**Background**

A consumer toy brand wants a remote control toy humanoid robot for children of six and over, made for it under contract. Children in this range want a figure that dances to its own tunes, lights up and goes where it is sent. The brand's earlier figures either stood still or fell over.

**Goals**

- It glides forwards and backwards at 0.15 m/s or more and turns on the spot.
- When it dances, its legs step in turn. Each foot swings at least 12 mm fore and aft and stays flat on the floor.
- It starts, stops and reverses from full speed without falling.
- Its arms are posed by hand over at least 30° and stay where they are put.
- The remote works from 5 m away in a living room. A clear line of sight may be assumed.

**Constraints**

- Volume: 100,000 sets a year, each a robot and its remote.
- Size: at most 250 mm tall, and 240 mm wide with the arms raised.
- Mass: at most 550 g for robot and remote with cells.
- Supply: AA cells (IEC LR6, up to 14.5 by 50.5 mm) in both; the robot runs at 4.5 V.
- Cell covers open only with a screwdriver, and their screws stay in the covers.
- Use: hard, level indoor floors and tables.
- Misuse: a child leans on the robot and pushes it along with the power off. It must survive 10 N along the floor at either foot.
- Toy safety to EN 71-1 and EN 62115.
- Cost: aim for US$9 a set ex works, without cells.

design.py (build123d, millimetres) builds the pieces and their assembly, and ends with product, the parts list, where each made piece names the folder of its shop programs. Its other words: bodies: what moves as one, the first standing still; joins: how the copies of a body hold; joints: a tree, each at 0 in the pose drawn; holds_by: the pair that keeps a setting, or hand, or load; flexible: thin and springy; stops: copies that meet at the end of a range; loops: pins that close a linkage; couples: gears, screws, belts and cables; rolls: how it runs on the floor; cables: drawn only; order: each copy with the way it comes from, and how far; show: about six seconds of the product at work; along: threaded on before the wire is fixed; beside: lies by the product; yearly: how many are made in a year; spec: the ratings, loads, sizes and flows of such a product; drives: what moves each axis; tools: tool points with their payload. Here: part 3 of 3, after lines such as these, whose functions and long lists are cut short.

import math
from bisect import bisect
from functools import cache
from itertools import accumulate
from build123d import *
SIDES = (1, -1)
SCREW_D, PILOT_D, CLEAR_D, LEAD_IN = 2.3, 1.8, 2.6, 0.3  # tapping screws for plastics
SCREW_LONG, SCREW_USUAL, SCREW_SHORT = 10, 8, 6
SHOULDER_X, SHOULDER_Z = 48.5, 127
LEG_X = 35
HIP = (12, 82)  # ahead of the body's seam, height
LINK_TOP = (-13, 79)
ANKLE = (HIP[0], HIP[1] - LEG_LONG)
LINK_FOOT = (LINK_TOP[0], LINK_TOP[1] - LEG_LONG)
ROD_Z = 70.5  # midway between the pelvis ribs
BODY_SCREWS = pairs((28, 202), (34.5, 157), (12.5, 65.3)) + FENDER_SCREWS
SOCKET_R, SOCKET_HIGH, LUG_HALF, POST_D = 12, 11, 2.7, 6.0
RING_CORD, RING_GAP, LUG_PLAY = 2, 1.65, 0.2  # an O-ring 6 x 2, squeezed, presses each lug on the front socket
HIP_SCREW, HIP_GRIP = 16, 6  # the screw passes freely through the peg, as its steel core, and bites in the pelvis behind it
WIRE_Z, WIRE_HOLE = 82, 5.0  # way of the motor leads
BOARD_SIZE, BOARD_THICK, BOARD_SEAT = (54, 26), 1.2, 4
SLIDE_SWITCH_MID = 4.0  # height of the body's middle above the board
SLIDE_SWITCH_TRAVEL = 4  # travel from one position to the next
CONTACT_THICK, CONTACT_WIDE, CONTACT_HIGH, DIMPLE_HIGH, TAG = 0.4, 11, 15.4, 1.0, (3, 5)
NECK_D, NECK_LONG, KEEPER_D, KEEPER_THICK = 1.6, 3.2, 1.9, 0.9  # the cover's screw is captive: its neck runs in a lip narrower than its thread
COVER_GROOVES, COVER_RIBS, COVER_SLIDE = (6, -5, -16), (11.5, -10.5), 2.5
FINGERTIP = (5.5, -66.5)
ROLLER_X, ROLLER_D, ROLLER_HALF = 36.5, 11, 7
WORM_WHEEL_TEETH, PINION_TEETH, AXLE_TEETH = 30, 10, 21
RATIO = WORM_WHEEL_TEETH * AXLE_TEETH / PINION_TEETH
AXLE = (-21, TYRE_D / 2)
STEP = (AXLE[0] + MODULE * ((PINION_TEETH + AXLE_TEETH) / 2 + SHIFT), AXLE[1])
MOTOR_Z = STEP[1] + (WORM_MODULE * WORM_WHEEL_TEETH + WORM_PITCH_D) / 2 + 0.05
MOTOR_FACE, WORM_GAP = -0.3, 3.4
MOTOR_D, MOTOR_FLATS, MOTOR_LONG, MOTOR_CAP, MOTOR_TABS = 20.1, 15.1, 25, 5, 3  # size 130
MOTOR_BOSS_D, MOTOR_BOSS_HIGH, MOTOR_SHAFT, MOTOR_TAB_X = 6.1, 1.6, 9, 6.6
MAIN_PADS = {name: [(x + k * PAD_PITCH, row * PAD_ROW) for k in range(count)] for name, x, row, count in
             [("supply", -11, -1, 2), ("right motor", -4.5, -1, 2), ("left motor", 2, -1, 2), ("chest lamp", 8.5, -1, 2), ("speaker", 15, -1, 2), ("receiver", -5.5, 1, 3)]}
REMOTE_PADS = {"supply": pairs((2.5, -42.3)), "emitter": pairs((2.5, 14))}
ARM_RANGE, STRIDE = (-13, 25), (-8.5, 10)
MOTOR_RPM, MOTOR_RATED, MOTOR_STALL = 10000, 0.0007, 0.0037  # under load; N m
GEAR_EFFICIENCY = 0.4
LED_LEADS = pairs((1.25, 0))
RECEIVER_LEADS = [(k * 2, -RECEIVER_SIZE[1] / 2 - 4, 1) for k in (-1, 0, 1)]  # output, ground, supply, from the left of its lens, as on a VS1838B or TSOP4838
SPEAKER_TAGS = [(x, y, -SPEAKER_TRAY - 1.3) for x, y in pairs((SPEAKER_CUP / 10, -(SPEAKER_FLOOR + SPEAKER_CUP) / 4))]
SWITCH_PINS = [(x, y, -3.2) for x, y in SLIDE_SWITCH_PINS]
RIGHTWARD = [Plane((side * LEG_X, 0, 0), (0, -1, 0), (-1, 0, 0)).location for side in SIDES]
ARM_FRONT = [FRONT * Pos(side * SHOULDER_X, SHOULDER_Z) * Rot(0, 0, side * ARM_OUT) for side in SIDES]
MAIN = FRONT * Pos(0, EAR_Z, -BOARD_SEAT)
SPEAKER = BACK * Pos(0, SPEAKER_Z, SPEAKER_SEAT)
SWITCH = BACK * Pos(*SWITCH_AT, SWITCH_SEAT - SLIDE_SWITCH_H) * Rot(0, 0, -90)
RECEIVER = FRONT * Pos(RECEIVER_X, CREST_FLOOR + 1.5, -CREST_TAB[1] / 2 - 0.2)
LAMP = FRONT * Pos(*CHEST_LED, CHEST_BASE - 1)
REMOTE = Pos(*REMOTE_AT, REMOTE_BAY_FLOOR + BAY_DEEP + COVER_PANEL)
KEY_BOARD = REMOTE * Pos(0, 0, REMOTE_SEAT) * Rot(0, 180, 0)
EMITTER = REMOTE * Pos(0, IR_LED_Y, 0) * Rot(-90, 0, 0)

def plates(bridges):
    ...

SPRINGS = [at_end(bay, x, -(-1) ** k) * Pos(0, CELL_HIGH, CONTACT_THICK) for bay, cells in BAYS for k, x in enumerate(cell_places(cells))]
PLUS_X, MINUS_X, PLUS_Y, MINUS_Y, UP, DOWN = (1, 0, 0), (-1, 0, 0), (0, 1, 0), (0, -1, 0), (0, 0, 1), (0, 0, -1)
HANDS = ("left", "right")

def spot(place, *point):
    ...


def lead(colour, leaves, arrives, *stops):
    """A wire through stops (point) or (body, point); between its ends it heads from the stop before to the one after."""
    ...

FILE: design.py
def from_board(name, k):
    """From a pad on the main board's lower edge, forward and down to the neck."""
    x, y, z = spot(MAIN, *MAIN_PADS[name][k], BOARD_THICK)
    return (x, y, z), (x, y - 3.2, z - 1.4), (x, y - 4.4, z - 6), (0.7 * x, 0, 145)


def motor_lead(foot, k, colour):
    """Both drives are alike, so the first lead of each goes to the same tag, the one marked +; it turns the worm clockwise and the foot forward."""
    hand, side, way, place = HANDS[foot], SIDES[foot], SIDES[k], RIGHTWARD[foot]
    board, z = from_board(f"{hand} motor", k), WIRE_Z + 0.6 * way
    # a fold of 60 mm in front of the battery box lets the leg lie under the open shell while it is wired and closed
    fold = [(side * u, 4.6 + 0.6 * way, v) for u, v in ((3, 130), (3, 99), (7, 94.5), (11, 99), (11, 117), (15, 121.5), (19, 117), (18.5, 96))]
    leg_way = [(side * 30, -1, z), (side * (33.6 + 0.5 * way), -2.4, z - 1.7), (side * (LEG_X + 0.6 * way), -5.2, 73), (side * (LEG_X + 0.6 * way), -5.4, 60)]
    tag = MOTOR_FACE + MOTOR_LONG + MOTOR_TABS
    shoe_way = [(5, 43, 0.6), (5.4, 37, 2), (7, 32, 7.5), (11.5, 26, 12.3), (22, 22, 14), (tag + 1.8, MOTOR_Z - 0.6, 12.8), (tag + 4.2, MOTOR_Z - 0.6, 10), (tag + 3, MOTOR_Z, 7.2), (tag, MOTOR_Z, MOTOR_TAB_X)]
    return lead(colour, MINUS_Y, PLUS_Y, *board, *fold, (side * 19.5, 1, z + 3.5), (side * 25, -0.6, z),
                *((f"{hand} leg", p) for p in leg_way), *((f"{hand} shoe", spot(place, u, v, -way * w)) for u, v, w in shoe_way))


def leads():
    tags = [spot(place, 0, -TAG[1], CONTACT_THICK / 2) for place in plates(False)]
    on, common = spot(SWITCH, *SWITCH_PINS[0]), spot(SWITCH, *SWITCH_PINS[1])
    beside = lambda p, x=0, y=0, z=0: (p[0] + x, p[1] + y, p[2] + z)
    wires = [lead("red", MINUS_Y, PLUS_Y, tags[0], beside(tags[0], -1, -5, -3), (-21, -4.5, 118), beside(common, 2.5, -5.5, 1), common),
             lead("red", MINUS_Y, PLUS_Y, *from_board("supply", 0), (-11, -3, 137), (-23, -7, 124), beside(on, 1, -5.5, 2), on),
             lead("black", MINUS_Y, PLUS_Y, *from_board("supply", 1), (-5.5, -3, 120), (9, -5, 92), beside(tags[1], -1, -6, 3), tags[1]),
             *(motor_lead(foot, k, colour) for foot, colours in enumerate((("yellow", "white"), ("red", "black"))) for k, colour in enumerate(colours))]
    for k, colour in enumerate(("purple", "grey")):
        # 175 mm, coiled in the chest: the face lies beside the back shell while the lamp is fitted
        leg_end = spot(LAMP, *LED_LEADS[1 - k], -4)
        coil = [(x, -10.5 + 1.2 * k, z) for x, z in ((14, 131), (22, 112), (13, 95), (-9, 93), (-20, 106), (-16, 123))]
        wires.append(lead(colour, MINUS_Y, MINUS_Y, *from_board("chest lamp", k), *coil, beside(leg_end, -4, 5, 14), beside(leg_end, 0, 5.5, 3), leg_end))
        # 75 mm, looped under the board, which is soldered beside its posts
        tag, pad_end = spot(SPEAKER, *SPEAKER_TAGS[k]), spot(MAIN, *MAIN_PADS["speaker"][k], 0)
        loop = [(x, y + 1.2 * k, z) for x, y, z in ((-13, 10, 160), (-6, 8, 151), (8, 8, 151), (17, 9.5, 158))]
        wires.append(lead("yellow", MINUS_Y, MINUS_Y, tag, beside(tag, -4, -6, -3), *loop, beside(pad_end, 0, 4.5, -2), pad_end))
        # 90 mm, folded in the grip: the remote's halves lie side by side while its tags are soldered
        pad_end, side = spot(KEY_BOARD, *REMOTE_PADS["supply"][1 - k], 0), SIDES[k]
        fold = [spot(REMOTE, side * x, y, z) for x, y, z in ((10, -62, 6), (16, -56, 4.5), (17.5, -45, 2.5), (17, -31, 2), (14, -27.5, 2), (11, -31, 2), (12, -48, 3), (8, -55, 5.5), (3.5, -50, 7.6))]
        wires.append(lead(("red", "black")[k], UP, DOWN, tags[2 + k], *fold, beside(pad_end, 0, -1.8, 3), pad_end))
        wires.append(lead(("red", "black")[k], MINUS_Y, UP, spot(EMITTER, *LED_LEADS[k], -4), spot(KEY_BOARD, *REMOTE_PADS["emitter"][1 - k], BOARD_THICK)))
    for end, pad_place in zip(RECEIVER_LEADS, MAIN_PADS["receiver"]):
        pad_end = spot(MAIN, *pad_place, 0)
        wires.append(lead("black", DOWN, MINUS_Y, spot(RECEIVER, *end), beside(pad_end, 0, 4, 6), beside(pad_end, 0, 2.9, 1.3), pad_end))
    return wires


# ---------------------------------------------------------------- product

def named(name, *numbers):
    return [f"{name}-{n}" for n in numbers]


def of_foot(k, *names, each=1):
    return [copy for name in names for copy in named(name, *range(each * k + 1, each * (k + 1) + 1))]


def put(copies, way=None, travel=30):
    copies = [copies] if isinstance(copies, str) else copies
    return {"put": copies, "from": way, "travel": travel} if way else {"put": copies}


def group(name, *steps):
    return {"group": name, "steps": list(steps)}


def leg_steps(k):
    """A leg is built aside, round the leads that are soldered to its motor."""
    hand, inward = HANDS[k], (MINUS_X, PLUS_X)[k]
    one = lambda name: of_foot(k, name)
    wheels, tyres = of_foot(k, "Wheel", each=2), of_foot(k, "Tyre", each=2)
    return [group(f"{hand} motor", put(of_foot(k, "Motor", "Motor shaft")), put(one("Worm"), PLUS_Y, 12), put(one("Capacitor"), MINUS_Y, 6)),
            group(f"{hand} axle", put(one("Wheel axle")), put(one("Axle gear"), MINUS_X, 20)),
            *(group(wheel.lower(), put(wheel), put(tyre, way, 8)) for wheel, tyre, way in zip(wheels, tyres, (MINUS_X, PLUS_X))),
            group(f"{hand} drive", put(one("Gear case left")), put(f"@{hand} motor", MINUS_X), put(one("Gear pin"), MINUS_X), put(one("Step gear"), MINUS_X), put(f"@{hand} axle", MINUS_X),
                  put(one("Gear case right"), MINUS_X), put(of_foot(k, "Case screw", each=2), MINUS_X), put(f"@{wheels[0].lower()}", MINUS_X, 12), put(f"@{wheels[1].lower()}", PLUS_X, 12)),
            group(f"{hand} shoe", put(one("Shoe left half")), put(f"@{hand} drive", MINUS_X), put(one("Roller pin"), MINUS_X), put(one("Roller"), MINUS_X), put(one("Leg link"), MINUS_X),
                  put(one("Shoe right half"), MINUS_X), put(of_foot(k, "Shoe screw", each=3), MINUS_X)),
            group(f"{hand} leg", put(f"{hand.title()} leg outer-1"), put(f"@{hand} shoe", inward, 50), put(f"{hand.title()} leg inner-1", inward), put(of_foot(k, "Leg screw", each=2), inward))]


def hip_steps(k):
    """The leg goes onto the hip peg first, then its link onto the rear peg, and last the funnel draws the rod into its slot."""
    return [{"put": [f"@{HANDS[k]} leg"], "path": [[SIDES[k] * 10.5, 0, 0], [0, 0, -32]]},
            put(of_foot(k, "Hip screw"), (PLUS_X, MINUS_X)[k], 25)]  # the arm is raised for the driver


SPRUNG = [("Bridge plate-1", "Contact spring-1"), ("Bridge plate-2", "Contact spring-2"), ("Terminal plate-2", "Contact spring-3"),
          ("Bridge plate-3", "Contact spring-4"), ("Terminal plate-4", "Contact spring-5")]


def contact_steps(first, last, way):
    return [step for (plate, spring), place in zip(SPRUNG[first:last], SPRINGS[first:last])
            for step in (group(plate.lower(), put(plate), put(spring, tuple(Plane(place).z_dir), 6)), put(f"@{plate.lower()}", way))]


def leg_joints(k):
    hand, x = HANDS[k], SIDES[k] * LEG_X
    hinge = lambda name, on, moves, at, axis=MINUS_X, **more: {"name": f"{hand} {name}", "type": "hinge", "on": on, "moves": f"{hand} {moves}", "at": [x, -at[0], at[1]], "axis": axis, **more}
    return [hinge("hip", "body", "leg", HIP, **({"range": STRIDE, "holds_by": "load"} if k == 0 else {})),  # the shoes, held by their worms, set the stride
            hinge("link", "body", "link", LINK_TOP),
            hinge("ankle", f"{hand} leg", "shoe", ANKLE),
            hinge("wheel", f"{hand} shoe", "wheels", AXLE, PLUS_X),
            hinge("step gear", f"{hand} shoe", "step gear", STEP, PLUS_X),
            hinge("rotor", f"{hand} shoe", "rotor", (MOTOR_FACE, MOTOR_Z), PLUS_Y),
            hinge("roller", f"{hand} shoe", "roller", (ROLLER_X, ROLLER_D / 2), PLUS_X)]


def leg_bodies(k):
    hand = HANDS[k]
    return {f"{hand} leg": [f"{hand.title()} leg outer-1", f"{hand.title()} leg inner-1", *of_foot(k, "Leg screw", each=2)],
            f"{hand} link": of_foot(k, "Leg link"),
            f"{hand} shoe": [*of_foot(k, "Shoe left half", "Shoe right half", "Gear case left", "Gear case right", "Motor", "Capacitor", "Gear pin", "Roller pin"),
                             *of_foot(k, "Case screw", each=2), *of_foot(k, "Shoe screw", each=3)],
            f"{hand} wheels": [*of_foot(k, "Wheel axle", "Axle gear"), *of_foot(k, "Wheel", "Tyre", each=2)],
            f"{hand} step gear": of_foot(k, "Step gear"),
            f"{hand} rotor": of_foot(k, "Motor shaft", "Worm"),
            f"{hand} roller": of_foot(k, "Roller"),
            f"{hand} arm": [f"{hand.title()} arm front-1", f"{hand.title()} arm back-1", *of_foot(k, "Arm screw", each=2)]}


def made(material, finish, *names):
    return {name: {"folder": name.lower().replace(" ", "_"), "material": material, "finish": finish} for name in names}


WHITE, BLACK, BLUE = "#f2f3f5 plastic", "#101012 plastic", "#1212a8 plastic"
MOTOR_NAME, SWITCH_NAME = "small brushed DC motor 130, 3.7 V, 13000 rpm, knurled shaft", "slide switch SPDT, 12.7 x 6.9, 4 mm travel, lever 4"
SPEAKER_NAME, SPEAKER_PARTS = "small loudspeaker 28 x 5, 8 ohm, 0.5 W", [f"Speaker {part}-1" for part in ("basket", "cone", "gasket", "terminals")]

product = {
    "name": "Remote control dancing robot",
    "yearly": 100000,
    "pieces": {
        **made("ABS", WHITE, "Front shell", "Back shell", "Battery cover", "Left arm front", "Left arm back", "Right arm front", "Right arm back",
               "Left leg outer", "Left leg inner", "Right leg outer", "Right leg inner", "Remote front", "Remote back", "Remote cover"),
        **made("ABS", BLACK, "Shoe right half", "Shoe left half", "Leg link", "Gear case right", "Gear case left"),
        **made("PC", BLUE, "Eye lens", "Chest lens", "Crest lens", "Ear disc"),
        **made("acetal (POM)", "white plastic", "Worm", "Axle gear"),
        **made("acetal (POM)", BLACK, "Rocker hub", "Roller", "Wheel"),
        **made("PA6", "white plastic", "Step gear"),
        **made("rubber NR", "black rubber", "Tyre"),
        **made("silicone", "#74777f plastic", "Key mat"),
        **made("cold-heading steel C10C", "nickel", "Wheel axle", "Gear pin", "Roller pin"),
        **made("steel DC01", "nickel", "Terminal plate", "Bridge plate"),
        **made("spring steel", "nickel", "Contact spring", "Rocker rod"),
        **made("FR4", "green", "Main board", "Remote board"),
        **{name: {"bought": f"TAPPING {SCREW_D}x{SCREW_USUAL}"} for name in ("Body screw", "Arm screw", "Leg screw", "Remote screw", "Lens screw", "Case screw")},
        **{name: {"bought": f"TAPPING {SCREW_D}x{SCREW_LONG}"} for name in ("Shoulder screw", "Shoe screw")},
        "Board screw": {"bought": f"TAPPING {SCREW_D}x{SCREW_SHORT}"},
        "Friction ring": {"bought": f"ORING {POST_D:g}x{RING_CORD}"},
        "Hip screw": {"bought": f"washer-head tapping screw PWA {SCREW_D} x {HIP_SCREW}", "material": "steel", "finish": "zinc steel", "grams": 0.7,
                      "threads": [{"male": True, "d": SCREW_D, "pitch": -1, "from": [0, 0, 0], "to": [0, 0, -HIP_SCREW]}]},
        "Cover screw": {"bought": f"captive pan-head tapping screw PA {SCREW_D} x {SCREW_USUAL}, neck {NECK_D} x {NECK_LONG}", "material": "steel", "finish": "zinc steel", "grams": 0.35,
                        "threads": [{"male": True, "d": SCREW_D, "pitch": -1, "from": [0, 0, -NECK_LONG], "to": [0, 0, -SCREW_USUAL]}]},
        "Cell": {"bought": "CELL AA", "grams": 23},
        "Motor": {"bought": MOTOR_NAME, "material": "steel", "finish": "zinc steel", "grams": 16.6},
        "Motor shaft": {"bought": MOTOR_NAME, "material": "steel", "finish": "steel", "grams": 0.27},
        "Capacitor": {"bought": "ceramic disc capacitor 100 nF 50 V, tinned leads", "material": "copper", "finish": "orange plastic", "grams": 0.1},
        "Speaker basket": {"bought": SPEAKER_NAME, "material": "zinc steel", "finish": "zinc steel", "grams": 5.2},
        "Speaker cone": {"bought": SPEAKER_NAME, "material": "paper or polyester film", "finish": "black", "grams": 0.16, "flexible": True},
        "Speaker gasket": {"bought": SPEAKER_NAME, "material": "grey board", "finish": "grey", "grams": 0.08},
        "Speaker terminals": {"bought": SPEAKER_NAME, "material": "epoxy board with solder pads", "finish": "green", "grams": 0.03},
        "Switch": {"bought": SWITCH_NAME, "material": "zinc steel", "finish": "zinc steel", "grams": 1.54},
        "Switch lever": {"bought": SWITCH_NAME, "material": "pom", "finish": "red plastic", "grams": 0.3},
        "Receiver": {"bought": "infrared receiver module 38 kHz, 2.7 to 5.5 V", "material": "epoxy", "finish": "black plastic", "grams": 0.4},
        "Chest lamp": {"bought": "LED 5", "finish": "clear"},
        "Emitter": {"bought": "LED 5", "finish": "grey plastic"},  # infrared, 940 nm
    },
    "bodies": {"body": ["Back shell-1"], **leg_bodies(0), **leg_bodies(1), "rocker": ["Rocker hub-1", "Rocker rod-1"], "switch lever": ["Switch lever-1"]},
    "joins": [
        *([f"Worm-{n}", f"Motor shaft-{n}", "press"] for n in (1, 2)),
        *([f"Axle gear-{n}", f"Wheel axle-{n}", "press"] for n in (1, 2)),
        *([f"Wheel-{n}", f"Wheel axle-{(n + 1) // 2}", "press"] for n in (1, 2, 3, 4)),
        *([f"Tyre-{n}", f"Wheel-{n}", "press"] for n in (1, 2, 3, 4)),  # stretched on over the knurl
        *([f"Capacitor-{n}", f"Motor-{n}", "solder"] for n in (1, 2)),
        *([spring, plate, "solder"] for plate, spring in SPRUNG),
        *([plate, housing, "press"] for housing, terminals, bridges in (("Back shell-1", (1, 2), (1, 2)), ("Remote back-1", (3, 4), (3,)))
          for plate in named("Terminal plate", *terminals) + named("Bridge plate", *bridges)),  # their barbs bite into the slots' sides
        ["Rocker rod-1", "Rocker hub-1", "press"],  # lightly; a rib in each leg stops the rod
        *([copy, "Back shell-1", "glue"] for copy in ("Speaker gasket-1", "Switch-1", "Receiver-1")),
        ["Chest lamp-1", "Chest lens-1", "glue"],
    ],
    "joints": [
        *({"name": f"{hand} shoulder", "type": "hinge", "on": "body", "moves": f"{hand} arm", "at": [side * SHOULDER_X, 0, SHOULDER_Z], "axis": [0, -side, 0], "range": ARM_RANGE,
           "holds_by": [f"{hand.title()} arm back-1", f"Friction ring-{n}"]} for n, (hand, side) in enumerate(zip(HANDS, SIDES), 1)),
        *leg_joints(0), *leg_joints(1),
        {"name": "rocker", "type": "hinge", "on": "body", "moves": "rocker", "at": [0, 0, ROD_Z], "axis": UP},
        {"name": "power switch", "type": "slide", "on": "body", "moves": "switch lever", "at": spot(SWITCH, 0, 0, SLIDE_SWITCH_MID), "axis": DOWN, "range": [0, SLIDE_SWITCH_TRAVEL]},
    ],
    "stops": [{"joint": f"{hand} shoulder", "at": at, "between": [f"{hand.title()} arm front-1", other]}
              for hand in HANDS for at, other in zip(ARM_RANGE, (f"{hand.title()} leg outer-1", "Front shell-1"))]
             + [{"joint": "left hip", "at": at, "between": ["Rocker rod-1", "Back shell-1"]} for at in STRIDE],
    "loops": [
        *({"between": [f"{hand} link", f"{hand} shoe"], "at": [side * LEG_X, -LINK_FOOT[0], LINK_FOOT[1]], "axis": PLUS_X} for hand, side in zip(HANDS, SIDES)),
        # the rod's ends also slide 0.05 along their own axis in the legs' open slots
        *({"between": [f"{hand} leg", "rocker"], "type": "slot", "at": [side * LEG_X, 0, ROD_Z], "axis": PLUS_X, "along": UP} for hand, side in zip(HANDS, SIDES)),
    ],
    # the motor drives the wheels; the train is written from the wheels back
    "couples": [couple for n, hand in enumerate(HANDS, 1) for couple in (
        {"follows": f"{hand} step gear", "drive": f"{hand} wheel", "ratio": -AXLE_TEETH / PINION_TEETH, "between": [f"Step gear-{n}", f"Axle gear-{n}"]},
        {"follows": f"{hand} rotor", "drive": f"{hand} step gear", "ratio": WORM_WHEEL_TEETH, "between": [f"Worm-{n}", f"Step gear-{n}"]})],
    "drives": [{"joint": f"{hand} wheel", "by": [f"Motor-{n}", f"Motor shaft-{n}"], "rated": MOTOR_RATED * RATIO * GEAR_EFFICIENCY, "peak": MOTOR_STALL * RATIO * GEAR_EFFICIENCY,
                "speed": MOTOR_RPM * 6 / RATIO} for n, hand in enumerate(HANDS, 1)],
    "tools": [{"on": f"{hand.title()} arm front-1", "at": spot(place, side * FINGERTIP[0], FINGERTIP[1], 0), "payload_kg": 0} for hand, side, place in zip(HANDS, SIDES, ARM_FRONT)],  # the hands hold nothing
    "rolls": {"along": MINUS_Y, "wheels": [["left wheel", "Tyre-1", "Tyre-2"], ["right wheel", "Tyre-3", "Tyre-4"], ["left roller", "Roller-1"], ["right roller", "Roller-2"]]},
    # Robot rail: three AA cells, 4.5 V, 0.8 A running, 2.4 A for a moment with both motors stalled; terminal plate > red lead > slide switch, which cuts
    #   both drives > red lead > main board J1, its reverse guard and 1.1 A resettable fuse; black lead back to the other terminal plate.
    # Left and right motor: a 0.5 A resettable fuse and a bridge each of four MOSFETs (AO3400A and AO3401A, 4 A), from J4 and J3, two leads down each leg.
    #   The controller ramps each bridge's PWM, 0.3 s from rest to full speed and back, also through a reversal: 0.09 g at most, where the toes lift at 0.21 g.
    #   No brakes, encoders or fans.
    # Chest lamp: D3, switched by a transistor with the eye LEDs. Speaker: J5, PWM through a transistor. Receiver: J2, three leads, to the controller's input;
    #   its supply is held up through the motors' dips by a Schottky diode and 100 uF.
    # Remote rail: two AA cells, 3 V, 60 mA in bursts, to its board's J1, a 0.2 A resettable fuse and a reverse guard; the emitter hangs on D1 behind a transistor.
    "cables": leads(),

    "order": [
        *leg_steps(0), *leg_steps(1),
        put("Back shell-1"), put("Terminal plate-1", PLUS_Y), *contact_steps(0, 3, PLUS_Y),
        put(["Switch-1", "Switch lever-1"], MINUS_Y), put(SPEAKER_PARTS, MINUS_Y, 40), put("Crest lens-1", MINUS_Y, 45),
        # all leads are soldered to the loose board, with both legs lying under the open shell; the motors' lie in the seam's notches
        put("Main board-1", MINUS_Y), put(named("Board screw", 1, 2, 3, 4), MINUS_Y),
        {"put": ["Receiver-1"], "path": [[0, 0, -6.5], [0, -14, 0]]}, put(named("Ear disc", 1, 2), MINUS_Y),
        group("rocker", put("Rocker hub-1"), put("Rocker rod-1", PLUS_X, 50)), put("@rocker", MINUS_Y), put(named("Friction ring", 1, 2), MINUS_Y),
        *(step for k, hand in enumerate(HANDS) for step in (
            group(f"{hand} arm", put(f"{hand.title()} arm front-1"), put(f"{hand.title()} arm back-1", PLUS_Y), put(of_foot(k, "Arm screw", each=2), PLUS_Y)), put(f"@{hand} arm", MINUS_Y))),
        group("face", put("Front shell-1"), put(["Eye lens-1", "Chest lens-1"], PLUS_Y, 40), put(named("Lens screw", 1, 2, 3, 4), PLUS_Y), put("Chest lamp-1", PLUS_Y)),
        put("@face", MINUS_Y, 40), put(named("Body screw", *range(1, len(BODY_SCREWS) + 1)) + named("Shoulder screw", 1, 2), PLUS_Y, 40),
        *hip_steps(0), *hip_steps(1),
        put(named("Cell", 1, 2, 3), PLUS_Y), {"put": ["Battery cover-1"], "path": [[0, 0, -COVER_SLIDE], [0, 20, 0]]}, put("Cover screw-1", PLUS_Y),
        group("remote", put("Remote front-1"), put("Key mat-1", DOWN), put("Remote board-1", DOWN), put(named("Board screw", 5, 6, 7), DOWN), put("Emitter-1", DOWN),
              group("remote back", put("Remote back-1"), put("Terminal plate-3", DOWN), *contact_steps(3, 5, DOWN)), put("@remote back", DOWN), put(named("Remote screw", 1, 2, 3), DOWN),
              put(named("Cell", 4, 5), DOWN), {"put": ["Remote cover-1"], "path": [[0, COVER_SLIDE, 0], [0, 0, -20]]}, put("Cover screw-2", DOWN)),
        put("@remote", UP),
    ],
    "show": [
        {"move": {"left shoulder": ARM_RANGE[1], "right shoulder": ARM_RANGE[1]}, "seconds": 0.8},
        {"light": True, "seconds": 0.4},
        *({"move": {"left hip": STRIDE[step % 2], "roll": 30 * step}, "seconds": 0.6} for step in range(1, 5)),
        {"move": {"left hip": 0, "roll": 0, "left shoulder": 0, "right shoulder": 0}, "seconds": 1.8},
    ],
    "beside": ["Remote back-1"],
    "spec": {"grams": 470, "volts": 4.5},  # an estimate: the robot 370 and the remote 100, with their cells; the remote runs on its own 3 V
}
